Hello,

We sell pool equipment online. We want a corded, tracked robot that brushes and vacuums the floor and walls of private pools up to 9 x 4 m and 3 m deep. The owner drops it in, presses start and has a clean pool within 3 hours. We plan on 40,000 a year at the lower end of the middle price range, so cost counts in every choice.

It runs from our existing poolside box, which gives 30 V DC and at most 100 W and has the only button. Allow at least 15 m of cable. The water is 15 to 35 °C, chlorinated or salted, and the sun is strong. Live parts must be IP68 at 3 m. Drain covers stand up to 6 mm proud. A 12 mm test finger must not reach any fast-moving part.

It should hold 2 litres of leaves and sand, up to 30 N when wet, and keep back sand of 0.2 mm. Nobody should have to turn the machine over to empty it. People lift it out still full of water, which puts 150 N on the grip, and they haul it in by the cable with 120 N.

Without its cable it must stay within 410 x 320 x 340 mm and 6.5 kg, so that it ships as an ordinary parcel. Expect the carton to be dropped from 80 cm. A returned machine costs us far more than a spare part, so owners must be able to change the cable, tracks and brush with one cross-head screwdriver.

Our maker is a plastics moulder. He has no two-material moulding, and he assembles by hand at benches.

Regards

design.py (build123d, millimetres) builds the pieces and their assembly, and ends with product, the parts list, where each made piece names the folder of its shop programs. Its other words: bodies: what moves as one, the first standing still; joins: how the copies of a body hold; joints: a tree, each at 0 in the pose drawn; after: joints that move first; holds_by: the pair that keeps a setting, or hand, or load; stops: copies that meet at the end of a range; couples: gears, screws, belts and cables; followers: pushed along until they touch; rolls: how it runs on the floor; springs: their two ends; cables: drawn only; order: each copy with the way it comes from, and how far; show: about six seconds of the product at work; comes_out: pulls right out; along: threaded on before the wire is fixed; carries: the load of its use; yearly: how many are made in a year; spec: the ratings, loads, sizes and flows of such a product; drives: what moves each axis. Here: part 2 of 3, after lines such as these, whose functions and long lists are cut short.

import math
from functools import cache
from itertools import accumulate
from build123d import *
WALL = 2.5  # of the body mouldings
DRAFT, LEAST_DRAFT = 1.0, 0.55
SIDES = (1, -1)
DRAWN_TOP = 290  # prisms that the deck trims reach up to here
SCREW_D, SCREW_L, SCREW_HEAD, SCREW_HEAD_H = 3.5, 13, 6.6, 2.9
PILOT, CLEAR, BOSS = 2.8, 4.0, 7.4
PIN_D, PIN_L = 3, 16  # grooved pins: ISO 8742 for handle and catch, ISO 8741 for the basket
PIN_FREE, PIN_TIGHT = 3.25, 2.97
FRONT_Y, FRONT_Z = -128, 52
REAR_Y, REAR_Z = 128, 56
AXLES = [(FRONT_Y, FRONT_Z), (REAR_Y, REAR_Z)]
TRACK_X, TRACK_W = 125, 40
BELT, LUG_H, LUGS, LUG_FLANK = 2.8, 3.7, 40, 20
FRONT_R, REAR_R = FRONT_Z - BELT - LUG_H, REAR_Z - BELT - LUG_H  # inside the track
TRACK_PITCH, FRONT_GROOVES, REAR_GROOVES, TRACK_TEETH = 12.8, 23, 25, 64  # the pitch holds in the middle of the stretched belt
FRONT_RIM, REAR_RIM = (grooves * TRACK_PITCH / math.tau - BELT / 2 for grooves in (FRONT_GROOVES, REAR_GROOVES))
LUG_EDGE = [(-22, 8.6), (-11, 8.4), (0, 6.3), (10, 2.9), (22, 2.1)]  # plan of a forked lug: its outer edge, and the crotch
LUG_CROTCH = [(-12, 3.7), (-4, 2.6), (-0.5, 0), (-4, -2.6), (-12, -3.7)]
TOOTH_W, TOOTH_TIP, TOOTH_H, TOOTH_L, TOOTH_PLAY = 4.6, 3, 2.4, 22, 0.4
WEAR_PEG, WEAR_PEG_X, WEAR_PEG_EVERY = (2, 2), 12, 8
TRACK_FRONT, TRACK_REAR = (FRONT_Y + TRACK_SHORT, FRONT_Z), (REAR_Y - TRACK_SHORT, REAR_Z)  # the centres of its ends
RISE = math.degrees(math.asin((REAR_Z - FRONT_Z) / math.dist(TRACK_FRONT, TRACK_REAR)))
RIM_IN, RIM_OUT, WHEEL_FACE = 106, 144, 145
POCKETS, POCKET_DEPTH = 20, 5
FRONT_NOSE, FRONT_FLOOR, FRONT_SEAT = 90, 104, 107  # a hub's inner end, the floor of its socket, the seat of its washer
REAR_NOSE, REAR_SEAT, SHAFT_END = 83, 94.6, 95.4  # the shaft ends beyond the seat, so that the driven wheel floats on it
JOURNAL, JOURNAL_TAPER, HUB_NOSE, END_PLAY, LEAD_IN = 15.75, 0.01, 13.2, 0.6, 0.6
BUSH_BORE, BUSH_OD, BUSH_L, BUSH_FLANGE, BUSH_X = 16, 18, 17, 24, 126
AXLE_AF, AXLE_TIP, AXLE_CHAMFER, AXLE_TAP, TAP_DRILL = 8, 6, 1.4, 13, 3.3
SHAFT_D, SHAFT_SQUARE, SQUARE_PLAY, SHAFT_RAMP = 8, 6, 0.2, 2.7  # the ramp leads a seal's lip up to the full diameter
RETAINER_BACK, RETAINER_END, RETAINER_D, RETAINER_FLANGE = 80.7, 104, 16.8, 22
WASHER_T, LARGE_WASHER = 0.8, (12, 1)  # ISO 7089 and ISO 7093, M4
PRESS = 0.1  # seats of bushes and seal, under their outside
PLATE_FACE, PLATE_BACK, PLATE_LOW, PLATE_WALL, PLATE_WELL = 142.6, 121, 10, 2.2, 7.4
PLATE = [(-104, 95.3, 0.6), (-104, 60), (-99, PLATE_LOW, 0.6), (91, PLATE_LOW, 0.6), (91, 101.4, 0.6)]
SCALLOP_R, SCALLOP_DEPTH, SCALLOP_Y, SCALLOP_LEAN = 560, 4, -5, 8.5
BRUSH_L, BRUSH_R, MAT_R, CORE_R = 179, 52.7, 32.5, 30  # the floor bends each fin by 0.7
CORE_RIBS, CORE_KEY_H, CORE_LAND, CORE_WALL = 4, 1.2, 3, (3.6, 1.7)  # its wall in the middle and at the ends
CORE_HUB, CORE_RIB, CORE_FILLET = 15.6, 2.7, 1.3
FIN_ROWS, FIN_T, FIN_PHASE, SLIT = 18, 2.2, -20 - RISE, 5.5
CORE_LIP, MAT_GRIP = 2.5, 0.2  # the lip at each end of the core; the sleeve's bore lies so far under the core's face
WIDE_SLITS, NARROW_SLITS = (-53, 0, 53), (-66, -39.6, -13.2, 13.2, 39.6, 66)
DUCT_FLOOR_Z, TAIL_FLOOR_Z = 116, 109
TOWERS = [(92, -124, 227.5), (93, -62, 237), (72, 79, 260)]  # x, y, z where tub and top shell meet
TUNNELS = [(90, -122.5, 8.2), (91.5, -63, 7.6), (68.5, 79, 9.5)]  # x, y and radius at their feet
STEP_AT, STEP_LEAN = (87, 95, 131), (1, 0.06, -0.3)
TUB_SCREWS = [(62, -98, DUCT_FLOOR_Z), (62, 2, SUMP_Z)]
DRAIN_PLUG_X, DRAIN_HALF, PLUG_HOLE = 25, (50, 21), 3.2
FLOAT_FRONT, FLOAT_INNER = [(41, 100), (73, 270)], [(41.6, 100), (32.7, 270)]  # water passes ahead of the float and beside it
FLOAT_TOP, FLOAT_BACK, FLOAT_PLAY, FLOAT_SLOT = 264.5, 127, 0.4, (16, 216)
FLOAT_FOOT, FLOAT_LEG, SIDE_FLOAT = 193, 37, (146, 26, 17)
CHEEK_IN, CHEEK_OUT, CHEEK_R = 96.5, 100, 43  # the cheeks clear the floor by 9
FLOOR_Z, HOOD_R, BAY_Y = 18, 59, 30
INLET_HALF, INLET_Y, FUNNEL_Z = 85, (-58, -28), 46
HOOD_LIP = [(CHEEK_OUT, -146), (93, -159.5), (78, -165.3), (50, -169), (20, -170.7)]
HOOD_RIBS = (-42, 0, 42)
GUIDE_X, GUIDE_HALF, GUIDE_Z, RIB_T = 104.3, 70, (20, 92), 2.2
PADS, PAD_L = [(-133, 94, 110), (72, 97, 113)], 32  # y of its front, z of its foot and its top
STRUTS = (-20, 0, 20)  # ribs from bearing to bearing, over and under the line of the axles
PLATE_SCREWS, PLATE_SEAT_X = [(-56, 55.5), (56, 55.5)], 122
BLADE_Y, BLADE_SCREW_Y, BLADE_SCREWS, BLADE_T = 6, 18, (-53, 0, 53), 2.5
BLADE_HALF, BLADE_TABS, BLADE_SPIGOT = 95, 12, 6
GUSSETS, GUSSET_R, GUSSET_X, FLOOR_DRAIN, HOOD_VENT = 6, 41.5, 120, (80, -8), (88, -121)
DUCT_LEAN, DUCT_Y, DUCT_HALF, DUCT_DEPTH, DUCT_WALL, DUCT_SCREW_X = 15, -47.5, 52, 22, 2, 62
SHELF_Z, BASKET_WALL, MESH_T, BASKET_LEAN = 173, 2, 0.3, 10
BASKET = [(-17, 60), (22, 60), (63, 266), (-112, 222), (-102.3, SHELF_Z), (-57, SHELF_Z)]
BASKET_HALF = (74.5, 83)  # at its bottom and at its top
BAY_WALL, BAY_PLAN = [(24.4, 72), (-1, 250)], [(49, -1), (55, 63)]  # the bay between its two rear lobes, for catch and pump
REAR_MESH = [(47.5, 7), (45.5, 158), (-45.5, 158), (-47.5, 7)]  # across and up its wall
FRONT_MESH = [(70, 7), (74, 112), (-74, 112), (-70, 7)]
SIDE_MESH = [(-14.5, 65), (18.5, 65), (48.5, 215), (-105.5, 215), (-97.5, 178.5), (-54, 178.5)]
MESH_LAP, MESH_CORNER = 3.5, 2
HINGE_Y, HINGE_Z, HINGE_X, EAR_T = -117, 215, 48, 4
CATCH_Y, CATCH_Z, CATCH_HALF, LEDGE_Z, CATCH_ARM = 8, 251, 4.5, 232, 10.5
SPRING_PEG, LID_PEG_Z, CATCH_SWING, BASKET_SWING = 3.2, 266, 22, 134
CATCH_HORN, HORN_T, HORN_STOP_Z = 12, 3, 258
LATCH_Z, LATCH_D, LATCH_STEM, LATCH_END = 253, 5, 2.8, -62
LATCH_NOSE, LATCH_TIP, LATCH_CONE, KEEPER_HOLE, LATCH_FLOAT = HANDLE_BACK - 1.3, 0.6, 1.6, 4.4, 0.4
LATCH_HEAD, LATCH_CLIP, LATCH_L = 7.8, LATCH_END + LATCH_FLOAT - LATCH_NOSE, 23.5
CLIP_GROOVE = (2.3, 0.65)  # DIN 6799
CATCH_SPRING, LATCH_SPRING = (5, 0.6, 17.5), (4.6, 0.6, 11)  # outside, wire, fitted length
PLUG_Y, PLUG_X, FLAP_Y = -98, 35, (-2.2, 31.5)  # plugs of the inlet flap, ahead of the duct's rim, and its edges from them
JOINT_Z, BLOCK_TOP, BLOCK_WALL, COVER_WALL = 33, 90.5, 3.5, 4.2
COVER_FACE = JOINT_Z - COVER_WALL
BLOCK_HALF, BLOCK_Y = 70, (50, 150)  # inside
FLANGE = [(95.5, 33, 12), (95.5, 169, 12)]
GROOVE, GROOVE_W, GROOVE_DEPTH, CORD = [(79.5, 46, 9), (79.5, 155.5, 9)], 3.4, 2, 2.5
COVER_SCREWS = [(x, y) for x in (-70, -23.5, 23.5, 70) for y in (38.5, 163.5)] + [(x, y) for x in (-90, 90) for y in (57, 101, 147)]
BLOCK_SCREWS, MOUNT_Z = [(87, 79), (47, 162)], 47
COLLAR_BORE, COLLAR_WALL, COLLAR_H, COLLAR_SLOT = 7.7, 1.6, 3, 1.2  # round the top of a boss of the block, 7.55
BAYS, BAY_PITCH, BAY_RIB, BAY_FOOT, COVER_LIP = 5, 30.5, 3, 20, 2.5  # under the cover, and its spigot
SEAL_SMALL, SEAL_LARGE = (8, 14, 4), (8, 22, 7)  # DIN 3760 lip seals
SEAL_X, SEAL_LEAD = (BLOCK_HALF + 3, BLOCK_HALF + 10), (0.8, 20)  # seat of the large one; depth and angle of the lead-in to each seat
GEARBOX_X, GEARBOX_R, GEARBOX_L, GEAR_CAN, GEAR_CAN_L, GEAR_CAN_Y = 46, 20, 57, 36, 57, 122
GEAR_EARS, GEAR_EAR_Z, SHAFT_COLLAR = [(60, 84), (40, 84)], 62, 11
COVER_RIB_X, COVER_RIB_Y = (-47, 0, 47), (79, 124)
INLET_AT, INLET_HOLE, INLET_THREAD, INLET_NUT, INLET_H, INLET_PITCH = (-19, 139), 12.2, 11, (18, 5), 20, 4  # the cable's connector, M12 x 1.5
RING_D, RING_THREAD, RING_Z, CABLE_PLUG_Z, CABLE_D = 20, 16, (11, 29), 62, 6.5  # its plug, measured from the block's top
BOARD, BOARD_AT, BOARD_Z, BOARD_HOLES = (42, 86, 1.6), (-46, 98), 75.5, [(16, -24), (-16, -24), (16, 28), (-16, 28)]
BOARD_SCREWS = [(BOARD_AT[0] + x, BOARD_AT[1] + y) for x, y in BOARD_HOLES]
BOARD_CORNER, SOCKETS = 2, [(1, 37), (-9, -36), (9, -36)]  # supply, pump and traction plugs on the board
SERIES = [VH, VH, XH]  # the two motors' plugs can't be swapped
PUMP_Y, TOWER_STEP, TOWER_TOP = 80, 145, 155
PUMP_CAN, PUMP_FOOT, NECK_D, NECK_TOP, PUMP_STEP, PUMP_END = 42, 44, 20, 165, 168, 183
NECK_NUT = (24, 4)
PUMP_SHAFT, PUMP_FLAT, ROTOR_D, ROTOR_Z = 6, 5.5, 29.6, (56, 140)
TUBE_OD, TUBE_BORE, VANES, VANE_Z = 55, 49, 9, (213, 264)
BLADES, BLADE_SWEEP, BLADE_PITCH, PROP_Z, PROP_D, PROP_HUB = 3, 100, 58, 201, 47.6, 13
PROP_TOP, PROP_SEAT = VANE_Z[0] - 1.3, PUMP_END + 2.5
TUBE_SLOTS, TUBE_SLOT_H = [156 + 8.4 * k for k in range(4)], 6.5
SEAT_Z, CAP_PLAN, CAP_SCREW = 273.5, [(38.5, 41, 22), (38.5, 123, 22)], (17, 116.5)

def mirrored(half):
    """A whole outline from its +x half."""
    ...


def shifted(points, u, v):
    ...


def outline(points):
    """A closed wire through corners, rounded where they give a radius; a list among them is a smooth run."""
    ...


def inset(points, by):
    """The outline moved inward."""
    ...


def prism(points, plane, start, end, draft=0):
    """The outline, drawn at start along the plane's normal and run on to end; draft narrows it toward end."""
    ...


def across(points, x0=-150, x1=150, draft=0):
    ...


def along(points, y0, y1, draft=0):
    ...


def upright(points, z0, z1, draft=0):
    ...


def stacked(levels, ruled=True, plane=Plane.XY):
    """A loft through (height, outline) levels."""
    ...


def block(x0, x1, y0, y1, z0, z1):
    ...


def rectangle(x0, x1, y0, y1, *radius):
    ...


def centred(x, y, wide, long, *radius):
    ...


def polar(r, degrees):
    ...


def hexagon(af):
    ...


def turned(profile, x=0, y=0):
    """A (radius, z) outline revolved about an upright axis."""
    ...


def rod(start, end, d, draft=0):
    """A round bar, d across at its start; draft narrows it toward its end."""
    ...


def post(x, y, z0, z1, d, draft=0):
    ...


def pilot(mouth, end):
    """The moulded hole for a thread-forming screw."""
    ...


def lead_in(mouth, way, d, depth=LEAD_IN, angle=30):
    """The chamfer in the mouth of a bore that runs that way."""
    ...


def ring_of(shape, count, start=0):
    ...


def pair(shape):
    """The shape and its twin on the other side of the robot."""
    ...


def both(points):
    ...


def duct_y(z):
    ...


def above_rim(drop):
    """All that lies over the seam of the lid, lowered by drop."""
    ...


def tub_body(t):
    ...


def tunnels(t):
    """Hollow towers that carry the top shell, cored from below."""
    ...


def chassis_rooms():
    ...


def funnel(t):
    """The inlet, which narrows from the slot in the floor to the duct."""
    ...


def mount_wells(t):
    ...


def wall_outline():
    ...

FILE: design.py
def wall_holes():
    """In the left wall: keyed seats of the wheel bushes, and holes for the side plate's screws."""
    seats = [rod((BUSH_X, y, z), (BUSH_X - BUSH_L, y, z), BUSH_OD - PRESS) for y, z in AXLES]
    bores = [rod((BUSH_X, y, z), (CHEEK_IN - 2, y, z), BUSH_OD - 2 * PRESS, LEAST_DRAFT) for y, z in AXLES]
    mouths = [lead_in((BUSH_X, y, z), (-1, 0, 0), BUSH_OD - PRESS) for y, z in AXLES]
    notches = [on_axle(1, y, z, BUSH_X) * bush_key(0.15) for y, z in AXLES]
    return [*seats, *bores, *mouths, *notches, *(pilot((PLATE_SEAT_X, y, z), (CHEEK_OUT, y, z)) for y, z in PLATE_SCREWS)]


def gussets():
    """They carry a bearing tube's load into the wall, inside the hollow of the wheel."""
    slope = turned([(0, CHEEK_OUT - 1), (GUSSET_R, CHEEK_OUT - 1), (GUSSET_R - 0.2, GUIDE_X - 0.3), (11.5, GUSSET_X), (0, GUSSET_X)])
    return ring_of(upright(rectangle(10, GUSSET_R + 1, -RIB_T / 2, RIB_T / 2), CHEEK_OUT - 0.5, GUSSET_X + 1, DRAFT) & slope, GUSSETS)


def strut(rise):
    """A rib that stiffens the wall against the pull of the track."""
    reach = max(abs(rise) / math.tan(math.radians(60)), 10)
    ends = [(FRONT_Y + reach, FRONT_Z + rise), (REAR_Y - reach, REAR_Z + rise)]
    return across([*shifted(ends, 0, -RIB_T / 2), *shifted(ends[::-1], 0, RIB_T / 2)], CHEEK_OUT - 1, GUIDE_X - 0.1, DRAFT)


def pad(y, foot, top):
    """A rib in the shape of an arch, which guides the track's upper run."""
    frame = rectangle(y, y + PAD_L, foot - 5, top, 2.6)
    return (across(frame, CHEEK_OUT - 1, GUIDE_X - 0.2, 3) - across(inset(frame, 2.6), CHEEK_OUT - 2, GUIDE_X, -3)) & across(
        rectangle(y - 2, y + PAD_L + 2, foot, top + 2), CHEEK_OUT - 1, GUIDE_X, 3)


def collar(x, y, slot):
    """Under a lug."""
    bore = centred(x, y, COLLAR_BORE + slot + 0.02, COLLAR_BORE + 0.02, COLLAR_BORE / 2)
    foot = MOUNT_Z - COLLAR_H
    hollow = stacked([(foot - 0.1, inset(bore, -0.55)), (foot + 0.9, inset(bore, -0.04)), (MOUNT_Z, bore)])
    return upright(inset(bore, -COLLAR_WALL), MOUNT_Z + 0.5, foot, DRAFT) - hollow


def motor_lug():
    """Carries the motor block at the left wall, between two gussets."""
    x, y = BLOCK_SCREWS[0]
    wall = CHEEK_IN + 1.5
    lug = upright([(wall, y - 9), (x - 6.5, y - 8, 2), (x - 6.5, y + 8, 2), (wall, y + 9)], MOUNT_Z, MOUNT_Z + 3)
    slope = along([(x - 3.5, MOUNT_Z + 1), (wall, MOUNT_Z + 1), (wall, MOUNT_Z + 19), (x - 3.3, MOUNT_Z + 4)], y - 9, y + 9)
    return lug.fuse(*(upright(centred(x, y + 6 * side, 30, 2), MOUNT_Z + 2, MOUNT_Z + 20, DRAFT) & slope for side in SIDES))


def hood_rib(x):
    foot = [[(-158, 108), (-149, 112), (-138, 115.2), (-127, 116.6)], (-127, 116), (-140, 113.5), (-158, 107.2)]
    crest = [[(-159, 108.2), (-149.5, 113.9), (-138, 117.7), (-126, 118)], (-126, 116), (-140, 113.5), (-159, 107.2)]
    return stacked([(-1.6, foot), (0, crest), (1.6, foot)], plane=Plane.YZ.offset(x))


def make_chassis():
    """Two side walls, joined by the hood over the brush, the floor with the inlet, and the rear fender."""
    lip = mirrored(HOOD_LIP)
    over, under = chassis_rooms()
    with BuildPart() as chassis:
        add(across(wall_outline(), -CHEEK_OUT, CHEEK_OUT))
        add(upright([lip, *mirrored([(-CHEEK_OUT - 1, -140), (-CHEEK_OUT - 1, 180)])], 100, 130).fuse(block(-101, 101, -180, 180, 0, 100)),
            mode=Mode.INTERSECT)
        add([over, under], mode=Mode.SUBTRACT)
        add(funnel(2))
        add([hood_rib(x) for x in HOOD_RIBS])
        # outside each wall: bearing tubes, the ring and pads that guide the track, bosses for the side plate
        outside = [rod((CHEEK_OUT - 1, y, z), (BUSH_X, y, z), BUSH_OD + 6.4, 0.7) for y, z in AXLES]
        outside += [rod((CHEEK_OUT - 1, y, z), (PLATE_SEAT_X, y, z), BOSS + 0.6, 0.7) for y, z in PLATE_SCREWS]
        ring = shifted([(-2.7, CHEEK_OUT - 1), (-0.2, CHEEK_OUT - 1), (-0.4, GUIDE_X, 0.8), (-2.4, GUIDE_X, 0.8)], CHEEK_R, 0)
        outside += [Pos(0, FRONT_Y, FRONT_Z) * Rot(0, 90, 0) * turned(ring)]
        on_wall = across(wall_outline(), CHEEK_IN, BUSH_X, 2 * DRAFT)
        outside += [(Pos(0, y, z) * Rot(0, 90, 0) * gusset) & on_wall for y, z in AXLES for gusset in gussets()]
        outside += [*(pad(*at) for at in PADS), *map(strut, STRUTS)]
        outside += [across(rectangle(-GUIDE_HALF, GUIDE_HALF, z, z + RIB_T, 0.6), CHEEK_OUT - 1, GUIDE_X, DRAFT) for z in GUIDE_Z]
        add([twin for feature in outside for twin in pair(feature)])
        # bosses and lugs for tub, blade and motor block
        add([post(u, v, z, 101 if z > 100 else FLOOR_Z + 1, BOSS, -DRAFT) - under for u, v, z in both(TUB_SCREWS)])
        add([post(u, BLADE_SCREW_Y, FLOOR_Z + 13, FLOOR_Z + 1, BOSS, -DRAFT) for u in BLADE_SCREWS])
        add([post(u, BLADE_SCREW_Y, FLOOR_Z + 0.5, FLOOR_Z - BLADE_T, BLADE_SPIGOT, DRAFT) for u in BLADE_SCREWS])
        add(pair(motor_lug()))
        add([collar(*at, slot) for at, slot in zip(both(BLOCK_SCREWS[:1]), (0, COLLAR_SLOT))])
        add([well - (over & block(-90, 90, 140, 190, 60, 140)) for well in mount_wells(WALL)])
        add([twin for hole in wall_holes() for twin in pair(hole)], mode=Mode.SUBTRACT)
        add([
            funnel(0), *mount_wells(0),
            *(post(u, v, MOUNT_Z - 1, MOUNT_Z + 4, CLEAR) for u, v in both(BLOCK_SCREWS)),
            *(pilot((u, v, z + 0.5), (u, v, z - 11.5)) for u, v, z in both(TUB_SCREWS)),
            *(post(u, v, FLOOR_Z - 1, z - 13.5, 4.6, DRAFT) for u, v, z in both(TUB_SCREWS[1:])),
            *(pilot((u, BLADE_SCREW_Y, FLOOR_Z - BLADE_T - 0.5), (u, BLADE_SCREW_Y, FLOOR_Z + 11.2)) for u in BLADE_SCREWS),
            *(post(u, v, FLOOR_Z - 1, FLOOR_Z + 4, 5) for u, v in both([FLOOR_DRAIN])),
            *(post(u, v, 112, 122, 5) for u, v in both([HOOD_VENT])),
            post(*INLET_AT, 96, 115, RING_D + 4),
        ], mode=Mode.SUBTRACT)
    return chassis.part


def make_blade():
    """A slit skirt behind the inlet, which keeps the suction under the robot; its screws seat on spigots of the chassis."""
    tabs, half = BLADE_TABS, BLADE_HALF
    with BuildPart() as blade:
        add(upright(rectangle(-half, half, BLADE_Y - 1, BLADE_SCREW_Y + 7, 1), FLOOR_Z, FLOOR_Z - BLADE_T))
        add(across([(BLADE_Y - 1, FLOOR_Z - 1), (BLADE_Y - 0.5, 1), (BLADE_Y + 0.7, 1), (BLADE_Y + 1.2, FLOOR_Z - 1)], 1 - half, half - 1))
        add([along([(x - 1.4, 0), (x + 1.4, 0), (x + 1, 11), (x - 1, 11)], 0, 12) for x in (2 * half * k / tabs - half for k in range(1, tabs))],
            mode=Mode.SUBTRACT)
        add([post(x, BLADE_SCREW_Y, FLOOR_Z - 4, FLOOR_Z + 1, BLADE_SPIGOT + 0.3) for x in BLADE_SCREWS], mode=Mode.SUBTRACT)
    return blade.part


def track_place(s, out):
    """The place s along the track from its foremost point, over the top, and out from its inside; there z points outward."""
    span, lean = math.dist(TRACK_FRONT, TRACK_REAR), math.radians(RISE)
    nose, straight, tail = (FRONT_R + out) * (math.pi / 2 - lean), span * math.cos(lean), (REAR_R + out) * (math.pi + 2 * lean)
    s = s * (2 * nose + 2 * straight + tail)
    if s < nose:
        centre, r, angle, run = TRACK_FRONT, FRONT_R, math.pi + lean - s / (FRONT_R + out), 0
    elif s < nose + straight:
        centre, r, angle, run = TRACK_FRONT, FRONT_R, math.pi / 2 + 2 * lean, s - nose
    elif s < nose + straight + tail:
        centre, r, angle, run = TRACK_REAR, REAR_R, math.pi / 2 + 2 * lean - (s - nose - straight) / (REAR_R + out), 0
    elif s < nose + 2 * straight + tail:
        centre, r, angle, run = TRACK_REAR, REAR_R, -math.pi / 2, s - nose - straight - tail
    else:
        centre, r, angle, run = TRACK_FRONT, FRONT_R, -math.pi / 2 - (s - nose - 2 * straight - tail) / (FRONT_R + out), 0
    normal = Vector(0, math.cos(angle), math.sin(angle))
    return Plane(Vector(0, *centre) + normal * (r + out) + Vector(0, normal.Z, -normal.Y) * run, x_dir=(1, 0, 0), z_dir=normal).location


def track_oval(out):
    """The track's outline, that far out from its inside."""
    top = 90 + 2 * RISE
    at = lambda y, z, r, angle: Vector(y, z) + Vector(*polar(r + out, angle))
    front = Edge.make_three_point_arc(*(at(*TRACK_FRONT, FRONT_R, a) for a in (top, 180, 270)))
    rear = Edge.make_three_point_arc(*(at(*TRACK_REAR, REAR_R, a) for a in (270, 0, top)))
    return Wire([front, Edge.make_line(front @ 1, rear @ 0), rear, Edge.make_line(rear @ 1, front @ 0)])


def track_band(out, half=TRACK_W / 2):
    return Solid.extrude(Face(Plane.YZ.offset(-half) * track_oval(out)), (2 * half, 0, 0))


def make_track():
    """An endless belt of TPU, 85 Shore A, with forked lugs that face left and right in turn, pegs that show its wear, and teeth inside."""
    # It is drawn as moulded, 813 long in its middle. The wheels stretch it lengthwise to 64 x 12.8 = 819.2, or by 0.8 %.
    half, tall = TRACK_W / 2, BELT + LUG_H
    fork = [[(x, -y) for x, y in LUG_EDGE], LUG_EDGE[::-1], (-22, 3.9), LUG_CROTCH, (-22, -3.9)]
    lug = upright(inset(fork, -1.15), -1.3, LUG_H + 0.2, LUG_FLANK)
    tooth = across(mirrored([(-TOOTH_W / 2, 0.6), (-TOOTH_W / 2, 0), (-TOOTH_TIP / 2, -TOOTH_H)]), -TOOTH_L / 2, TOOTH_L / 2)
    with BuildPart() as track:
        add(track_band(BELT, half + 4))
        add([track_place((k + 0.5) / LUGS, BELT) * Rot(0, 0, 180 * k) * lug for k in range(LUGS)])
        crown = mirrored([(-half, BELT + 0.8), (3.5 - half, tall)])
        add(Solid.make_loft([Plane.YZ.offset(x) * track_oval(out) for x, out in crown], ruled=True), mode=Mode.INTERSECT)
        add(track_band(0, half + 5), mode=Mode.SUBTRACT)
        add([track_place(k / TRACK_TEETH, BELT / 2) * Pos(0, 0, -BELT / 2) * tooth for k in range(TRACK_TEETH)])
        add([track_place((k + 0.5) / LUGS, BELT) * post(-WEAR_PEG_X, 0, -0.5, WEAR_PEG[1], WEAR_PEG[0]) for k in range(0, LUGS, WEAR_PEG_EVERY)])
    return track.part


def d_bar(d, flat, z0, z1, draft=0):
    """A round bar with a flat toward +x; draft narrows it toward z1."""
    return (post(0, 0, z0, z1, d, draft) & upright(rectangle(-d, flat - d / 2, -d, d), z0, z1, draft)).solid()


def square(play):
    """The section of the gear motor's square end, larger by play."""
    return centred(0, 0, SHAFT_SQUARE + play, SHAFT_SQUARE + play, 0.6)


def hub_socket(section, mouth, floor):
    """A hub's socket, which widens toward its chamfered mouth."""
    wider = lambda z, more=0: (z, inset(section, -more - (floor - z) * math.tan(math.radians(LEAST_DRAFT))))
    return stacked([wider(mouth - 0.1, LEAD_IN), wider(mouth + LEAD_IN), wider(floor)])


def wheel_face(r):
    """The dished outer face, from the ring of pockets to the hub."""
    return [(r - 9.5, RIM_OUT - 0.8), (r - 17.5, WHEEL_FACE - 0.3), (23, WHEEL_FACE - 0.2), (17, WHEEL_FACE - 1.6), (12, WHEEL_FACE - 2.4),
            (8.6, WHEEL_FACE - 3.6)]


def wheel(r, grooves, nose, seat, first):
    """A wheel about z, which is the robot's x; its first groove lies at that angle."""
    floor, shoulder, land = RIM_OUT - POCKET_DEPTH, BUSH_X + 1 + END_PLAY, BUSH_X + 0.5 - BUSH_L
    back = [(u, z - 2.4) for u, z in wheel_face(r)[1:-1]]
    hub = [(JOURNAL / 2, shoulder), (JOURNAL / 2 - (shoulder - land) * JOURNAL_TAPER, land), (HUB_NOSE / 2 + 0.25, land - 3.5),
           (HUB_NOSE / 2, nose + LEAD_IN), (HUB_NOSE / 2 - LEAD_IN, nose)]
    with BuildPart() as part:
        add(turned([
            (0, seat), (4.75, seat), (5.15, shoulder + 1.5), (7.3, shoulder + 3), (7.6, WHEEL_FACE - 4.8),
            wheel_face(r)[::-1],
            (r - 9, floor), (r - 4, floor), (r - 3.6, RIM_OUT), (r, RIM_OUT, 0.8), (r - 0.4, RIM_IN + 0.8), (r - 1, RIM_IN), (r - 4.15, RIM_IN),
            (r - 4.5, floor - 2.2), (r - 11.2, floor - 2.2), [(r - 11.6, RIM_OUT - 3), *back],
            (10.1, WHEEL_FACE - 6.5), (9.8, shoulder), *hub, (0, nose)]))
        add(ring_of(upright(rectangle(r - 10.2, r - 3, -0.9, 0.9), floor - 0.5, RIM_OUT - 0.9, 2), POCKETS))
        root, mouth, foot = r - TOOTH_H - 0.25, TOOTH_W / 2 + 2 * TOOTH_PLAY, TOOTH_TIP / 2 + TOOTH_PLAY
        groove = upright([(r + 1, -mouth), (r + 1, mouth), (root, foot), (root, -foot)], TRACK_X + TOOTH_L / 2 + TOOTH_PLAY, RIM_IN - 1, -0.6)
        add(ring_of(groove, grooves, first), mode=Mode.SUBTRACT)
    return part.part


def make_front_wheel():
    """Its hexagon fits the axle, which takes the drive across to the right track."""
    with BuildPart() as part:
        add(wheel(FRONT_RIM, FRONT_GROOVES, FRONT_NOSE, FRONT_SEAT, 0))
        add([hub_socket(hexagon(AXLE_AF + 0.15), FRONT_NOSE, FRONT_FLOOR), post(0, 0, FRONT_FLOOR - 1, FRONT_SEAT + 1, AXLE_TIP + 0.2)], mode=Mode.SUBTRACT)
    return part.part


def make_rear_wheel():
    """It runs in its bush."""
    with BuildPart() as part:
        add(wheel(REAR_RIM, REAR_GROOVES, REAR_NOSE, REAR_SEAT, 180))
        add(hub_socket(square(SQUARE_PLAY), REAR_NOSE, REAR_SEAT + 0.1), mode=Mode.SUBTRACT)
    return part.part


def bush_key(play):
    """Under the flange; it keeps the bush from turning in its seat."""
    return upright(rectangle(BUSH_OD / 2 - 0.5, BUSH_FLANGE / 2 - 0.4 + 10 * play, -1.2 - play, 1.2 + play), 0.5, -2 - play, DRAFT)


def make_bush():
    """Its bore has the draft of the wheel's journal, so that the two bear all along, with 0.25 of play."""
    r, out, foot = BUSH_BORE / 2, BUSH_OD / 2, 1 - BUSH_L
    with BuildPart() as bush:
        add(turned([(r - BUSH_L * JOURNAL_TAPER, foot), (out - 0.35, foot), (out, foot + 0.8), (out, 0), (BUSH_FLANGE / 2, 0), (BUSH_FLANGE / 2, 1),
                    (r + 0.4, 1), (r, 0.6)]))
        add(bush_key(0))
    return bush.part


def make_hub_retainer():
    """Keeps the idle rear wheel in its bush. Its sleeve lies in the wall's bore, and a rib of the motor block keeps it there."""
    lip, floor, r = CHEEK_IN - END_PLAY, REAR_NOSE - 0.1, RETAINER_D / 2
    with BuildPart() as retainer:
        add(turned([(0, RETAINER_BACK), (r + 0.4, RETAINER_BACK, 1.5), (r + 0.6, lip - 2), (RETAINER_FLANGE / 2, lip - 2), (RETAINER_FLANGE / 2, lip),
                    (r + 0.05, lip), (r - 0.05, RETAINER_END - 0.4), (r - 0.35, RETAINER_END), (HUB_NOSE / 2 + 0.7, RETAINER_END),
                    (HUB_NOSE / 2 + 0.45, RETAINER_END - 0.4), (HUB_NOSE / 2 + 0.24, floor), (0, floor)]))
        add(stacked([(floor - 0.5, square(0.25)), (REAR_SEAT - LEAD_IN, square(0)), (REAR_SEAT, square(-LEAD_IN))]))
        add(post(0, 0, REAR_SEAT + 0.5, REAR_SEAT + WASHER_T - SCREW_L - 0.6, 2.35, LEAST_DRAFT), mode=Mode.SUBTRACT)
    return retainer.part


def make_axle():
    """Hexagon bar along z."""
    tip, corner = AXLE_TIP / 2, 5
    with BuildPart() as half:
        add(upright(hexagon(AXLE_AF), 0, FRONT_SEAT))
        add(turned([(0, 0), (corner, 0), (corner, FRONT_FLOOR - AXLE_CHAMFER), (corner - AXLE_CHAMFER, FRONT_FLOOR), (tip, FRONT_FLOOR),
                    (tip, FRONT_SEAT - 0.3), (tip - 0.3, FRONT_SEAT), (0, FRONT_SEAT)]), mode=Mode.INTERSECT)
        tapped = [(0, 0), (2, 0), (2, AXLE_TAP), (TAP_DRILL / 2, AXLE_TAP), (TAP_DRILL / 2, AXLE_TAP + 2), (0, AXLE_TAP + 3)]
        add(turned([(r, FRONT_SEAT - depth) for r, depth in tapped]), mode=Mode.SUBTRACT)
    with BuildPart() as axle:
        add([half.part, half.part.mirror(Plane.XY)])
    return axle.part


def brush_key(play):
    top, half = CORE_R + CORE_KEY_H + play, 2.4 + play
    return upright([(CORE_R - 0.6, -half - 0.4), (top, -half), (top + 0.03, 0), (top, half), (CORE_R - 0.6, half + 0.4)], -BRUSH_L / 2, BRUSH_L / 2)


def pull_plug(x, y, grip, root=0.5):
    """A barbed rubber plug that goes through a wall of that thickness."""
    return turned([(0, -root), (1.4, -root), (1.4, grip + 0.1), (2.1, grip + 0.5), (0.9, grip + 3.5), (0, grip + 3.5)], x, y)


def core_lips(play):
    return [post(0, 0, way * (BRUSH_L / 2 - CORE_LIP - play), way * BRUSH_L / 2, 2 * (CORE_R + CORE_KEY_H + play)) for way in SIDES]


def core_pocket(z, wall):
    """One of the hollows between the hub, two ribs and the wall of the brush core."""
    taper = z * math.tan(math.radians(LEAST_DRAFT))
    with BuildSketch(Plane.XY.offset(z)) as pocket:
        Circle(CORE_R - wall)
        Circle(CORE_HUB / 2 - taper, mode=Mode.SUBTRACT)
        with Locations((CORE_RIB / 2 - taper, CORE_RIB / 2 - taper)):
            Rectangle(CORE_R, CORE_R, align=Align.MIN, mode=Mode.INTERSECT)
        fillet(vertices(), CORE_FILLET)
    return pocket.sketch.wire()


def make_brush_core():
    """Its hub fits the axle's hexagon."""
    end = BRUSH_L / 2
    pocket = Solid.make_loft([core_pocket(z, wall) for z, wall in zip((1.4, end), CORE_WALL)], ruled=True)
    with BuildPart() as half:
        add([post(0, 0, 0, end, 2 * CORE_R), core_lips(0)[0]])
        add(ring_of(pocket, CORE_RIBS, 45), mode=Mode.SUBTRACT)
        seat = hexagon(AXLE_AF + 0.12)
        add([upright(seat, 0, CORE_LAND), hub_socket(seat, -end, -CORE_LAND).mirror(Plane.XY)], mode=Mode.SUBTRACT)
    with BuildPart() as core:
        add([half.part, half.part.mirror(Plane.XY)])
        add(ring_of(brush_key(0), 2))
    return core.part

def make_brush():
    """A sleeve of 40 Shore A, stretched over its core; its rows of fins are slit into wide and narrow tabs in turn."""
    end = BRUSH_L / 2
    fin = upright([(MAT_R - 1, -FIN_T / 2 - 0.3), (BRUSH_R, -FIN_T / 2 + 0.1, 0.6), (BRUSH_R, FIN_T / 2 - 0.1, 0.6), (MAT_R - 1, FIN_T / 2 + 0.3)], -end, end)
    slit = lambda z: along([(MAT_R + 1, z - SLIT / 2 + 0.8), (BRUSH_R + 1, z - SLIT / 2), (BRUSH_R + 1, z + SLIT / 2),
                            (MAT_R + 1, z + SLIT / 2 - 0.8)], -3, 3)
    rows = [fin.cut(*map(slit, slits)) for slits in (WIDE_SLITS, NARROW_SLITS)]
    with BuildPart() as brush:
        add(post(0, 0, -end, end, 2 * MAT_R))
        add([Rot(0, 0, FIN_PHASE + 360 * k / FIN_ROWS) * rows[k % 2] for k in range(FIN_ROWS)])
        add([post(0, 0, -end, end, 2 * (CORE_R - MAT_GRIP)), *ring_of(brush_key(0.1), 2), *core_lips(0.05)], mode=Mode.SUBTRACT)
    return brush.part


@cache
def plate_body(t):
    axles = [(*AXLES[0], FRONT_RIM), (*AXLES[1], REAR_RIM)]
    flare = lambda r: turned([(0, 130), (r + 14, 130), [(r + 14, PLATE_FACE - 0.1 - t), (r + 8, PLATE_FACE + 0.5 - t), (r + 4, PLATE_FACE + 1.8 - t)],
                              (0, PLATE_FACE + 1.8 - t)])
    with BuildPart() as body:
        add(block(PLATE_BACK - t, PLATE_FACE - t, -130, 130, 0, 110))
        add([Pos(0, y, z) * Rot(0, 90, 0) * flare(r) for y, z, r in axles])
        add(across(inset(PLATE, t), PLATE_BACK - t, 150, DRAFT), mode=Mode.INTERSECT)
        add([rod((PLATE_BACK - 5, y, z), (151, y, z), 2 * (r + 1 + t), -DRAFT) for y, z, r in axles], mode=Mode.SUBTRACT)
        # the scallop along its lower edge
        scallop = post(SCALLOP_R, 0, -10, 45, 2 * SCALLOP_R) & block(-1, 30, -90, 90, -10, 45)
        add(Pos(PLATE_FACE - SCALLOP_DEPTH - t, SCALLOP_Y, PLATE_LOW) * Rot(0, SCALLOP_LEAN, 0) * scallop, mode=Mode.SUBTRACT)
    return body.part


def plate_wells(t):
    return [rod((PLATE_SEAT_X + PLATE_WALL - t, y, z), (150 if not t else PLATE_FACE - 0.5, y, z), PLATE_WELL + 1.6 * t, -DRAFT)
            for y, z in PLATE_SCREWS]


def make_left_side_plate():
    """Closes the room between the wheels; its rim backs the track's two runs."""
    with BuildPart() as plate:
        add(plate_body(0))
        add(plate_body(PLATE_WALL), mode=Mode.SUBTRACT)
        add(plate_wells(PLATE_WALL))
        add([*plate_wells(0), *(rod((PLATE_SEAT_X - 1, y, z), (PLATE_SEAT_X + 4, y, z), CLEAR) for y, z in PLATE_SCREWS)], mode=Mode.SUBTRACT)
    return plate.part


def make_right_side_plate():
    with BuildPart() as plate:
        add(make_left_side_plate())
        mirror(about=Plane.YZ, mode=Mode.REPLACE)
    return plate.part


# ---------------------------------------------------------------- duct and filter

DUCT_PLANE = Plane((0, DUCT_Y, FUNNEL_Z), x_dir=(1, 0, 0), z_dir=(0, *polar(1, 90 + DUCT_LEAN)))


def duct_tube(t):
    """t grows it from the bore outward; it narrows upward."""
    section = inset(rectangle(-DUCT_HALF, DUCT_HALF, -DUCT_DEPTH / 2, DUCT_DEPTH / 2, 3), -t)
    return prism(section, DUCT_PLANE, -8, 140, LEAST_DRAFT)


def make_duct():
    """Leads the water from the inlet up to the basket's shelf."""
    seat = DUCT_FLOOR_Z + WALL
    y = duct_y(seat + 1)
    outer = inset(rectangle(-DUCT_HALF, DUCT_HALF, -DUCT_DEPTH / 2, DUCT_DEPTH / 2, 3), -DUCT_WALL)
    with BuildPart() as duct:
        add(stacked([(-8, inset(outer, 0.7)), (76, inset(outer, -0.1)), (140, inset(outer, 0.9))], plane=DUCT_PLANE))
        add(block(-80, 80, -110, -20, FUNNEL_Z + 0.1, SHELF_Z - 0.3), mode=Mode.INTERSECT)
        add(Solid.extrude(Face(Plane.XY.offset(seat) * outline(rectangle(-DUCT_SCREW_X - 6, DUCT_SCREW_X + 6, y - 16.5, y + 18, 4))),
                          DUCT_PLANE.z_dir * 2.6))
        add(duct_tube(0), mode=Mode.SUBTRACT)
        holes = [Vector(side * DUCT_SCREW_X, duct_y(DUCT_FLOOR_Z + 1), seat + 1.3) for side in SIDES]
        add([rod(at - DUCT_PLANE.z_dir * 3, at + DUCT_PLANE.z_dir * 3, CLEAR + 0.5) for at in holes], mode=Mode.SUBTRACT)
    return duct.part


def on_line(a, b, v):
    """The point of the line through a and b whose second number is v."""
    return a[0] + (b[0] - a[0]) * (v - a[1]) / (b[1] - a[1]), v


def basket_half(z):
    return on_line(*zip(BASKET_HALF, (BASKET[0][1], BASKET[2][1])), z)[0]


def basket_bay(t):
    wall = inset([*(on_line(*BAY_WALL, z) for z in (40, 300)), (90, 300), (90, 40)], -t)
    return across(wall) & upright(inset(mirrored([on_line(*BAY_PLAN, y) for y in (-20, 85)]), -t), 45, 295)


@cache
def basket_body(t):
    """Open at the top when t is more than nothing."""
    side = inset(BASKET, t)
    if t:
        side[2:4] = [tuple(b + (b - a) * 0.1 for a, b in zip(side[i], side[j])) for i, j in ((1, 2), (4, 3))]
    rounded = [(*side[0], 4.5 - t), (*side[1], 4.5 - t), *side[2:5], (*side[5], 3 + t)]
    return (across(rounded) & along(mirrored([(basket_half(z) - t, z) for z in (40, DRAWN_TOP)]), -140, 80)) - basket_bay(t)


def wall_plane(a, b):
    """The inside of the basket's wall from corner a up to corner b; z points into the wall."""
    up = (Vector(0, *b) - Vector(0, *a)).normalized()
    out = Vector(0, up.Z, -up.Y) * (1 if a[0] > 0 else -1)
    return Plane(Vector(0, *a) - out * BASKET_WALL, x_dir=up.cross(out), z_dir=out)


REAR_WALL, FRONT_WALL = wall_plane(*BAY_WALL), wall_plane(BASKET[0], BASKET[5])
SIDE_LEAN = math.degrees(math.atan2(BASKET_HALF[1] - BASKET_HALF[0], BASKET[2][1] - BASKET[0][1]))
SIDE_WALLS = [Pos(side * (basket_half(0) - BASKET_WALL), 0, 0) * Rot(0, side * SIDE_LEAN, 0) * Plane.YZ.location for side in SIDES]
SIDE_MESH_AT = [SIDE_WALLS[0], SIDE_WALLS[1] * Pos(0, 0, MESH_T)]


def mesh_panel(points):
    with BuildPart() as panel:
        with BuildSketch():
            Polygon(*points, align=None)
            fillet(vertices(), MESH_CORNER)
        extrude(amount=MESH_T, dir=(0, 0, -1))
    return panel.part


def make_rear_mesh():
    return mesh_panel(REAR_MESH)


def make_front_mesh():
    return mesh_panel(FRONT_MESH)


def make_side_mesh():
    return mesh_panel(SIDE_MESH)


def windows(mesh, bars):
    """The openings behind a mesh, between the bars of the frame."""
    opening = upright(inset(mesh, MESH_LAP), -0.5, BASKET_WALL + 0.5, -BASKET_LEAN)
    return opening.cut(*(upright(rectangle(*bar), -1, 4, BASKET_LEAN) for bar in bars)).solids()


def basket_holes():
    """In its shelf: the mouth over the duct, and holes for the plugs of the flap."""
    way, y = Vector(0, *polar(2, 90 + BASKET_LEAN)), duct_y(SHELF_Z)
    mouth = Solid.extrude(Face(Plane.XY.offset(SHELF_Z - 1) * outline(rectangle(1 - DUCT_HALF, DUCT_HALF - 1, y - 9.5, y + 11, 3))), way * 2)
    return [mouth, *(rod(Vector(x, PLUG_Y, SHELF_Z + 1) - way, Vector(x, PLUG_Y, SHELF_Z + 1) + way, PLUG_HOLE) for x in (PLUG_X, -PLUG_X))]


def make_basket():
    """A frame in which four panels of mesh are welded; two ears hinge it to the lid, and the catch holds its ledge."""
    leaning = lambda y, z: Pos(0, y, z) * Rot(BASKET_LEAN, 0, 0)
    ear = leaning(HINGE_Y, HINGE_Z) * across([(-3.8, -3.7, 3.6), (8.5, -4.5), (8.5, 4.5), (-3.8, 3.7, 3.6)], HINGE_X - EAR_T, HINGE_X)
    ledge = leaning(CATCH_Y, LEDGE_Z) * along(rectangle(-12, 12, -0.15, 2.9), -8, 3.6, DRAFT)
    with BuildPart() as basket:
        add(basket_body(0))
        add([*pair(ear), ledge])
        add(basket_body(BASKET_WALL), mode=Mode.SUBTRACT)
        add([
            *(REAR_WALL.location * w for w in windows(REAR_MESH, [(-3, 3, 0, 200), (-90, 90, 74, 81)])),
            *(FRONT_WALL.location * w for w in windows(FRONT_MESH, [(-3, 3, 0, 200)])),
            *(twin for w in windows(SIDE_MESH, [(-120, 70, 145, 152)]) for twin in pair(SIDE_WALLS[0] * w)),
        ], mode=Mode.SUBTRACT)
        add([*basket_holes(), *pair(rod((HINGE_X - 5, HINGE_Y, HINGE_Z), (HINGE_X + 1, HINGE_Y, HINGE_Z), PIN_TIGHT))], mode=Mode.SUBTRACT)
    return basket.part


def make_inlet_flap():
    """Lies over the duct's mouth and lifts with the flow."""
    with BuildPart() as flap:
        add(upright(rectangle(-DUCT_HALF - 3, DUCT_HALF + 3, *FLAP_Y, 2), 0, -1))
        add([pull_plug(x, 0, BASKET_WALL) for x in (PLUG_X, -PLUG_X)])
    return flap.part


def make_drain_flap():
    """Sucked shut under the sump."""
    with BuildPart() as flap:
        add(upright(rectangle(-DRAIN_HALF[0], DRAIN_HALF[0], -DRAIN_HALF[1], DRAIN_HALF[1], 4), 0, -1))
        add([pull_plug(x, 0, WALL) for x in (DRAIN_PLUG_X, -DRAIN_PLUG_X)])
    return flap.part


def make_catch():
    """A bell crank about x; its nose goes under the basket's ledge. Its horn stops it at the lid both ways."""
    nose = shifted([(3.7, 0.6), (0, 0), (0, -1), (4, -4.2), (6, -11, 0.5), (8, -11, 0.5), (6.3, -2)], 0, LEDGE_Z - CATCH_Z - 0.02)
    with BuildPart() as catch:
        add(pair(across([(0, -1.5), (3.1, -1.5), *nose, (7.4, -1.5), (CATCH_ARM + 3.5, -1.5), (CATCH_ARM + 3.5, 1.5), (0, 1.5)], 0, CATCH_HALF, DRAFT)))
        add(pair(across(rectangle(-HORN_T / 2, HORN_T / 2, 0, CATCH_HORN), 0, CATCH_HALF, DRAFT)))
        add(pair(rod((0, 0, 0), (CATCH_HALF, 0, 0), 7.4, DRAFT)))
        add(post(0, CATCH_ARM, 1, 4.5, SPRING_PEG))
        add(rod((-6, 0, 0), (6, 0, 0), PIN_TIGHT), mode=Mode.SUBTRACT)
    return catch.part


def coil(outer, wire, length):
    with BuildPart() as spring:
        with BuildSketch():
            Circle(outer / 2)
            Circle(outer / 2 - wire, mode=Mode.SUBTRACT)
        extrude(amount=length)
    return spring.part


def make_catch_spring():
    return coil(*CATCH_SPRING)


def make_latch_spring():
    return coil(*LATCH_SPRING)


def make_latch_bolt():
    """Its blunt cone, at z = 0, clicks into the handle."""
    r, stem, root, wide = LATCH_D / 2, LATCH_STEM / 2, CLIP_GROOVE[0] / 2, CLIP_GROOVE[1]
    with BuildPart() as bolt:
        add(turned([(0, 0), (LATCH_TIP / 2, 0), (r, LATCH_CONE), (r, LATCH_HEAD), (stem, LATCH_HEAD), (stem, LATCH_CLIP), (root, LATCH_CLIP),
                    (root, LATCH_CLIP + wide), (stem, LATCH_CLIP + wide), (stem, LATCH_L), (0, LATCH_L)]))
    return bolt.part


def float_slot():
    """Clears the top of the rear tower and the well of its screw."""
    (x, y, _), (wide, low) = TOWERS[2], FLOAT_SLOT
    return upright(rectangle(x - wide / 2, x + wide / 2, 40, y + wide / 2, 6), low, 280, -3.5 * DRAFT)


def make_right_float():
    """It stands on a leg round the rear tower, and bears up on the top shell. It rights the robot, and trims it for steering."""
    depth = WALL + FLOAT_PLAY
    back = [(FLOAT_BACK - 4, 100), (FLOAT_BACK, FLOAT_TOP)]
    with BuildPart() as foam:
        add(across([on_line(*FLOAT_FRONT, FLOAT_FOOT), on_line(*FLOAT_FRONT, FLOAT_TOP), back[1], on_line(*back, FLOAT_FOOT)]))
        add(post(*TUNNELS[2][:2], FLOAT_FOOT + 1, 99, FLOAT_LEG, DRAFT))
        add(along([*FLOAT_INNER, (130, 270), (130, 100)], 0, 190), mode=Mode.INTERSECT)
        add(tub_body(depth), mode=Mode.INTERSECT)
        over_step = upright(rectangle(TUNNELS[2][0] + 6, 130, 40, 130), 98, STEP_AT[2] + 10, 3 * DRAFT)
        add([above_rim(depth), tunnels(2 + FLOAT_PLAY)[4], float_slot(), over_step], mode=Mode.SUBTRACT)
        mirror(about=Plane.YZ, mode=Mode.REPLACE)
    return foam.part


def make_side_float():
    """Lies behind the right side plate, on its two bosses."""
    long, high, thick = SIDE_FLOAT
    with BuildPart() as foam:
        add(upright(centred(0, 0, long, high, 8), 0, thick, 2 * DRAFT))
        add([post(y, 0, -1, thick + 1, BOSS + 0.5, DRAFT) for y, _ in PLATE_SCREWS], mode=Mode.SUBTRACT)
    return foam.part


# ---------------------------------------------------------------- motor block and pump

@cache
def block_body(t):
    """The motor housing's box and tower, t outward from the dry room."""
    low = JOINT_Z - (0 if t == BLOCK_WALL else 1)
    with BuildPart() as body:
        add(upright(inset(rectangle(-BLOCK_HALF - 0.7, BLOCK_HALF + 0.7, BLOCK_Y[0] - 0.7, BLOCK_Y[1] + 0.7, 5), -t), low, BLOCK_TOP - BLOCK_WALL + t, 0.8))
        inner = PUMP_CAN / 2 + 0.7
        spigot = [(inner + 4.2, TOWER_STEP), (inner + 3.15, TOWER_STEP), (inner + 3, TOWER_TOP, 1)]
        step = spigot if t == BLOCK_WALL else [(inner + t, TOWER_TOP - BLOCK_WALL + t)]
        add(turned([(0, 70), (inner + 0.8 + t * 1.18, 70), *step, (0, TOWER_TOP - BLOCK_WALL + t)], 0, PUMP_Y))
    return body.part


def make_motor_housing():
    """The dry box, open at the bottom; both motors and the board hang in it, so that no lead goes to the cover."""
    axle = lambda x0, x1, d, draft=0: rod((x0, REAR_Y, REAR_Z), (x1, REAR_Y, REAR_Z), d, draft)
    mouth = SEAL_X[1] + SEAL_LEAD[0]
    with BuildPart() as housing:
        add(block_body(BLOCK_WALL))
        add(upright(mirrored(FLANGE), JOINT_Z, JOINT_Z + BLOCK_WALL, DRAFT))
        add([post(x, y, JOINT_Z + 1, JOINT_Z + 12, BOSS + 0.4, DRAFT) for x, y in COVER_SCREWS])
        add([post(x, y, JOINT_Z + 1, MOUNT_Z, BOSS + 0.6, DRAFT) for x, y in both(BLOCK_SCREWS)])
        add(axle(BLOCK_HALF + 1, mouth, 28, DRAFT))
        # a rib that backs the hub retainer
        back = RETAINER_BACK - 1.2
        add(along([(-BLOCK_HALF - 2, JOINT_Z + 1), (-back - 0.4, JOINT_Z + 1), (-back, REAR_Z + 4), (-BLOCK_HALF - 2, REAR_Z + 16)], REAR_Y - 3, REAR_Y + 3)
            & upright(centred(-back, REAR_Y, 20, 3), JOINT_Z, REAR_Z + 20, DRAFT))
        add(upright(rectangle(-1.5, 1.5, PUMP_Y + 23.5, PUMP_Y + 26.4), TOWER_STEP - 20, TOWER_STEP + 5, DRAFT))  # key for the pump tube
        add(block_body(0), mode=Mode.SUBTRACT)
        add([post(x, y, BLOCK_TOP - 2, GEAR_EAR_Z, BOSS + 0.6, DRAFT) for x, y in GEAR_EARS])
        add([post(x, y, BLOCK_TOP - 2, BOARD_Z, BOSS + 0.4, DRAFT) for x, y in BOARD_SCREWS])
        add([
            axle(SEAL_X[0], mouth + 1, SEAL_LARGE[1] - PRESS), axle(BLOCK_HALF - 2, mouth, 14),
            lead_in((mouth, REAR_Y, REAR_Z), (-1, 0, 0), SEAL_LARGE[1] - PRESS, *SEAL_LEAD),
            post(0, PUMP_Y, TOWER_TOP - 5, TOWER_TOP + 1, NECK_D + 0.4), post(*INLET_AT, BLOCK_TOP - 5, BLOCK_TOP + 1, INLET_HOLE),
            *(pilot((x, y, JOINT_Z - 0.5), (x, y, JOINT_Z + 10.2)) for x, y in COVER_SCREWS),
            *(pilot((x, y, MOUNT_Z + 0.5), (x, y, JOINT_Z + 2)) for x, y in both(BLOCK_SCREWS)),
            *(pilot((x, y, GEAR_EAR_Z - 0.5), (x, y, BLOCK_TOP - 3)) for x, y in GEAR_EARS),
            *(pilot((x, y, BOARD_Z - 0.5), (x, y, BLOCK_TOP - 2.8)) for x, y in BOARD_SCREWS),
        ], mode=Mode.SUBTRACT)
    return housing.part


def make_housing_cover():
    """Its spigot finds the box, which it seals on an O-ring, squeezed by a fifth."""
    skirt, rim = inset(mirrored(GROOVE), -1.5), BAY_FOOT + 4
    ribs = [rectangle(x - 1, x + 1, *ys) for x in COVER_RIB_X for ys in ((34.5, 45.5), (156, 167.5))]
    ribs += [rectangle(*xs, y - 1, y + 1) for y in COVER_RIB_Y for xs in ((80, 94), (-94, -80))]
    middle, long = (GROOVE[0][1] + GROOVE[1][1]) / 2, GROOVE[1][1] - GROOVE[0][1]
    bays = [centred(BAY_PITCH * (k - BAYS / 2), middle, BAY_RIB, long) for k in range(1, BAYS)]
    spigot = inset(rectangle(-BLOCK_HALF, BLOCK_HALF, *BLOCK_Y, 4.3), -0.3)
    with BuildPart() as cover:
        add(upright(mirrored(FLANGE), JOINT_Z, COVER_FACE, DRAFT))
        add(upright(skirt, COVER_FACE + 1, BAY_FOOT, DRAFT) - upright(inset(skirt, BAY_RIB), COVER_FACE + 1, BAY_FOOT - 1, -DRAFT))
        add(upright(inset(mirrored(FLANGE), 0.1), COVER_FACE + 0.5, rim, DRAFT) - upright(inset(mirrored(FLANGE), 1.7), COVER_FACE + 0.5, BAY_FOOT, -DRAFT))
        add([upright(rib, COVER_FACE + 1, rim + 0.5, DRAFT) for rib in ribs])
        add([upright(rib, COVER_FACE + 1, BAY_FOOT + 0.5, DRAFT) for rib in bays])
        add(upright(spigot, JOINT_Z, JOINT_Z + COVER_LIP, 10) - upright(inset(spigot, COVER_LIP), JOINT_Z - 1, JOINT_Z + 5, -DRAFT))
        add([
            upright(inset(mirrored(GROOVE), -GROOVE_W / 2), JOINT_Z - GROOVE_DEPTH, JOINT_Z + 1) - upright(inset(mirrored(GROOVE), GROOVE_W / 2), 0, 50),
            *(post(x, y, COVER_FACE - 1, JOINT_Z + 1, CLEAR) for x, y in COVER_SCREWS),
        ], mode=Mode.SUBTRACT)
    return cover.part


def make_board():
    with BuildPart() as board:
        with BuildSketch():
            RectangleRounded(*BOARD[:2], BOARD_CORNER)
            with Locations(*BOARD_HOLES):
                Circle(CLEAR / 2, mode=Mode.SUBTRACT)
            for at, (pitch, _, hole, _) in zip(SOCKETS, SERIES):
                with Locations(at), GridLocations(pitch, 0, 2, 1):
                    Circle(hole / 2, mode=Mode.SUBTRACT)
        extrude(amount=BOARD[2])
    return board.part


def tube_bore(t):
    top, r = SEAT_Z, TUBE_BORE / 2 + t
    return turned([(0, TOWER_STEP - 1), (r + 0.65, TOWER_STEP - 1), (r, VANE_Z[0]), (r + 0.6, top + 1), (0, top + 1)])


def make_pump_tube():
    """Water enters by the slots under the propeller; the vanes above it take out the swirl. Both keep fingers out."""
    top = SEAT_Z - 0.3
    vane = upright(rectangle(5, TUBE_BORE / 2 + 1, -1.1, 1.1), *VANE_Z, LEAST_DRAFT)
    slots = [along(rectangle(side * 1.8, side * 21.5, z, z + TUBE_SLOT_H, 2), way * 8, way * 30, -DRAFT) for side in SIDES for way in SIDES
             for z in TUBE_SLOTS]
    with BuildPart() as tube:
        add(post(0, 0, TOWER_STEP, top, TUBE_OD))
        add(tube_bore(0), mode=Mode.SUBTRACT)
        add([*ring_of(vane, VANES, 90), turned([(0, VANE_Z[0]), (6.8, VANE_Z[0]), (6.3, VANE_Z[1], 3), (0, VANE_Z[1])])])
        add([*slots, post(0, 0, VANE_Z[0] - 1, VANE_Z[1] - 2.5, 9.4, LEAST_DRAFT),
             along(rectangle(-1.7, 1.7, TOWER_STEP - 1, TOWER_STEP + 5.5), 20, 30)], mode=Mode.SUBTRACT)
    return tube.part


def helical_slab(r0, r1, above, below, more=0):
    """A strip of the propeller's helix; it lifts the water when it turns anticlockwise, seen from above."""
    angles = [(BLADE_SWEEP / 2 + more) * (k / 3 - 1) for k in range(7)]
    section = Plane.XZ * outline([(r0, below[0]), (r1, below[1]), (r1, above[1]), (r0, above[0])])
    return Solid.make_loft([Pos(0, 0, PROP_Z - BLADE_PITCH * a / 360) * Rot(0, 0, a) * section for a in angles])


def make_propeller():
    """Its socket fits the pump motor's shaft, 6 mm with a flat."""
    top = PROP_TOP
    with BuildPart() as propeller:
        add(ring_of(helical_slab(5, PROP_D / 2, (1.9, 0.7), (-1.9, -0.7)), BLADES))
        add(turned([(0, PUMP_STEP), (PROP_HUB / 2 - 0.6, PUMP_STEP), (PROP_HUB / 2, PROP_Z), (PROP_HUB / 2 - 0.2, top), (0, top)]))
        add([d_bar(PUMP_SHAFT + 0.06, PUMP_FLAT + 0.06, PUMP_END, PUMP_STEP - 1, -LEAST_DRAFT), post(0, 0, PUMP_END - 1, PUMP_END + 4, 3.3),
             post(0, 0, PROP_SEAT, top + 1, 6.6, -LEAST_DRAFT)], mode=Mode.SUBTRACT)
    return propeller.part


# ---------------------------------------------------------------- bought parts, drawn simply

def revolved(profile):
    with BuildPart() as part:
        add(turned(profile))
    return part.part


def pan_screw(d, length, head, high, point):
    with BuildPart() as screw:
        add(turned([(0, -length), (d / 2 - (0.4 * d if point else 0.3), -length), (d / 2, (0.8 * d if point else 0.4) - length), (d / 2, 0),
                    (head / 2, 0), (head / 2, high, 0.5 * high), (0, high)]))
        add(ring_of(block(-0.27 * head, 0.27 * head, -0.06 * head, 0.06 * head, 0.35 * high, high + 1), 4)[:2], mode=Mode.SUBTRACT)
    return screw.part


def make_screw():
    return pan_screw(SCREW_D, SCREW_L, SCREW_HEAD, SCREW_HEAD_H, True)


def make_retainer_screw():
    return pan_screw(2.9, SCREW_L, 5.5, 2.4, True)


def make_wheel_screw():
    return pan_screw(4, 12, 8, 3.1, False)


def make_propeller_screw():
    return pan_screw(3, 10, 5.6, 2.4, False)


def make_washer():
    return revolved(rectangle(2.15, 4.5, 0, WASHER_T))


def make_blade_washer():
    return revolved(rectangle(2.15, LARGE_WASHER[0] / 2, 0, LARGE_WASHER[1]))


def grooved_pin(length):
    """Its three grooves swell it to 3.15 where it grips; they aren't drawn"""
    r = PIN_D / 2
    return revolved([(0, 0), (r - 0.3, 0), (r, 0.3), (r, length - 0.3), (r - 0.3, length), (0, length)])


def make_pivot_pin():
    return grooved_pin(PIN_L)


def make_hinge_pin():
    return grooved_pin(PIN_L / 2)


def make_clip():
    with BuildPart() as clip:
        add(turned(rectangle(1.15, 3, 0, 0.6)))
        add(upright([(0, 0), (4, -2.6), (4, 2.6)], -1, 1), mode=Mode.SUBTRACT)
    return clip.part


def lip_seal(d, od, w):
    """Two lips with grease between them; the sprung one faces the water."""
    r, h = d / 2, (od - d) / 2
    case = [(0.93, 0), (1, 0.1), (1, 0.9), (0.93, 1), (0.74, 1), (0.72, 0.28)]
    lip = [(0.36, 0.28), (0.36, 0.95), (0.23, 0.95), (0, 0.72), (0.2, 0.28), (0, 0.08), (0.06, 0)]
    return revolved([(r + a * h, b * w) for a, b in case + lip])


def make_traction_seal():
    return lip_seal(*SEAL_LARGE)


def make_pump_seal():
    return lip_seal(*SEAL_SMALL)


def make_neck_ring():
    with BuildPart() as ring:
        Torus(12, 1)
    return ring.part


def make_cover_ring():
    path = outline(mirrored(GROOVE))
    with BuildPart() as ring:
        with BuildSketch(Plane(path @ 0, z_dir=path % 0)):
            Circle(CORD / 2)
        sweep(path=path)
    return ring.part


def nut(af, d, high):
    with BuildPart() as part:
        add(upright(hexagon(af), 0, high))
        add(turned([(d / 2, 0), (af / 2, 0), (af * 0.6, 0.06 * af), (af * 0.6, high - 0.06 * af), (af / 2, high), (d / 2, high)]),
            mode=Mode.INTERSECT)
    return part.part


def make_neck_nut():
    return nut(NECK_NUT[0], NECK_D, NECK_NUT[1])


def make_inlet_nut():
    return nut(INLET_NUT[0], 12, INLET_NUT[1])


def make_cable_inlet():
    """Sealed panel connector with two pins, tightened; its flat sealing ring, on z = 0, isn't drawn"""
    r = RING_THREAD / 2
    with BuildPart() as inlet:
        add(turned([(0, -INLET_THREAD), (5.3, -INLET_THREAD), (6, 0.7 - INLET_THREAD), (6, 0), (RING_D / 2, 0), (RING_D / 2, 3), (r, 3),
                    (r, INLET_H - LEAD_IN), (r - LEAD_IN, INLET_H), (5, INLET_H), (5, INLET_H - 9), (0, INLET_H - 9)]))
        add([post(side * INLET_PITCH / 2, 0, -INLET_THREAD - 4, 1 - INLET_THREAD, 2) for side in SIDES])
        add(block(4, 5.5, -0.8, 0.8, INLET_H - 9, INLET_H - 1))  # its key
    return inlet.part


def make_cable_plug():
    """Moulded on the cable's end; its ring screws on to the connector."""
    r, (low, top) = RING_D / 2, RING_Z
    with BuildPart() as plug:
        add(turned([(0, INLET_H - 8.5), (4.5, INLET_H - 8.5), (4.95, INLET_H - 8), (4.95, INLET_H), (RING_THREAD / 2, INLET_H), (RING_THREAD / 2, low),
                    (r, low, 0.6), (r, top, 1), (7.5, top), (7, top + 16), (4.3, CABLE_PLUG_Z), (CABLE_D / 2, CABLE_PLUG_Z), (CABLE_D / 2, top + 16),
                    (0, top + 16)]))
        add(block(3.9, 5.5, -0.9, 0.9, INLET_H - 9, INLET_H - 0.5), mode=Mode.SUBTRACT)
    return plug.part


def make_gear_motor():
    """Spur gearbox with two ears, and the motor behind it."""
    face, front = BLOCK_HALF - 0.2, REAR_Y + GEARBOX_R - GEARBOX_L
    case = [(front, REAR_Z - GEARBOX_R, 3), (REAR_Y + GEARBOX_R, REAR_Z - GEARBOX_R, GEARBOX_R - 0.1),
            (REAR_Y + GEARBOX_R, REAR_Z + GEARBOX_R, GEARBOX_R - 0.1), (front, REAR_Z + GEARBOX_R, 3)]
    with BuildPart() as motor:
        add(across(case, GEARBOX_X, face))
        nose = SEAL_X[0] - 0.3
        add(Pos(0, REAR_Y, REAR_Z) * Rot(0, 90, 0) * turned([(0, face), (6.95, face), (6.95, nose - LEAD_IN), (6.95 - LEAD_IN, nose), (0, nose)]))
        add([rod((GEARBOX_X, GEAR_CAN_Y, REAR_Z + 1), (GEARBOX_X - length, GEAR_CAN_Y, REAR_Z + 1), d)
             for length, d in ((GEAR_CAN_L, GEAR_CAN), (GEAR_CAN_L + 3, 12))])
        add(upright(rectangle(35, 65, 79, front + 4, 3), GEAR_EAR_Z - 3, GEAR_EAR_Z))
        room = lambda x0, x1, d: rod((x0, REAR_Y, REAR_Z), (x1, REAR_Y, REAR_Z), d + 0.1)
        add([room(face - 12, face + 5, SHAFT_D), room(face - 12, BLOCK_HALF - 6.9, SHAFT_COLLAR), *(post(x, y, 50, 70, CLEAR) for x, y in GEAR_EARS)],
            mode=Mode.SUBTRACT)
    return motor.part


def make_gear_motor_shaft():
    r, flats = SHAFT_D / 2, REAR_NOSE - END_PLAY
    with BuildPart() as shaft:
        add(turned([(0, BLOCK_HALF - 12), (r, BLOCK_HALF - 12), (r, SHAFT_END - 2), (r - 0.8, SHAFT_END), (0, SHAFT_END)]))
        full = square(SHAFT_D + 0.1 - SHAFT_SQUARE)
        add(stacked([(0, full), (flats - SHAFT_RAMP, full), (flats, square(0)), (SHAFT_END, square(0))]), mode=Mode.INTERSECT)
        add(post(0, 0, BLOCK_HALF - 12, BLOCK_HALF - 7, SHAFT_COLLAR))
        add(post(0, 0, SHAFT_END - AXLE_TAP, SHAFT_END, 4), mode=Mode.SUBTRACT)
    return shaft.part
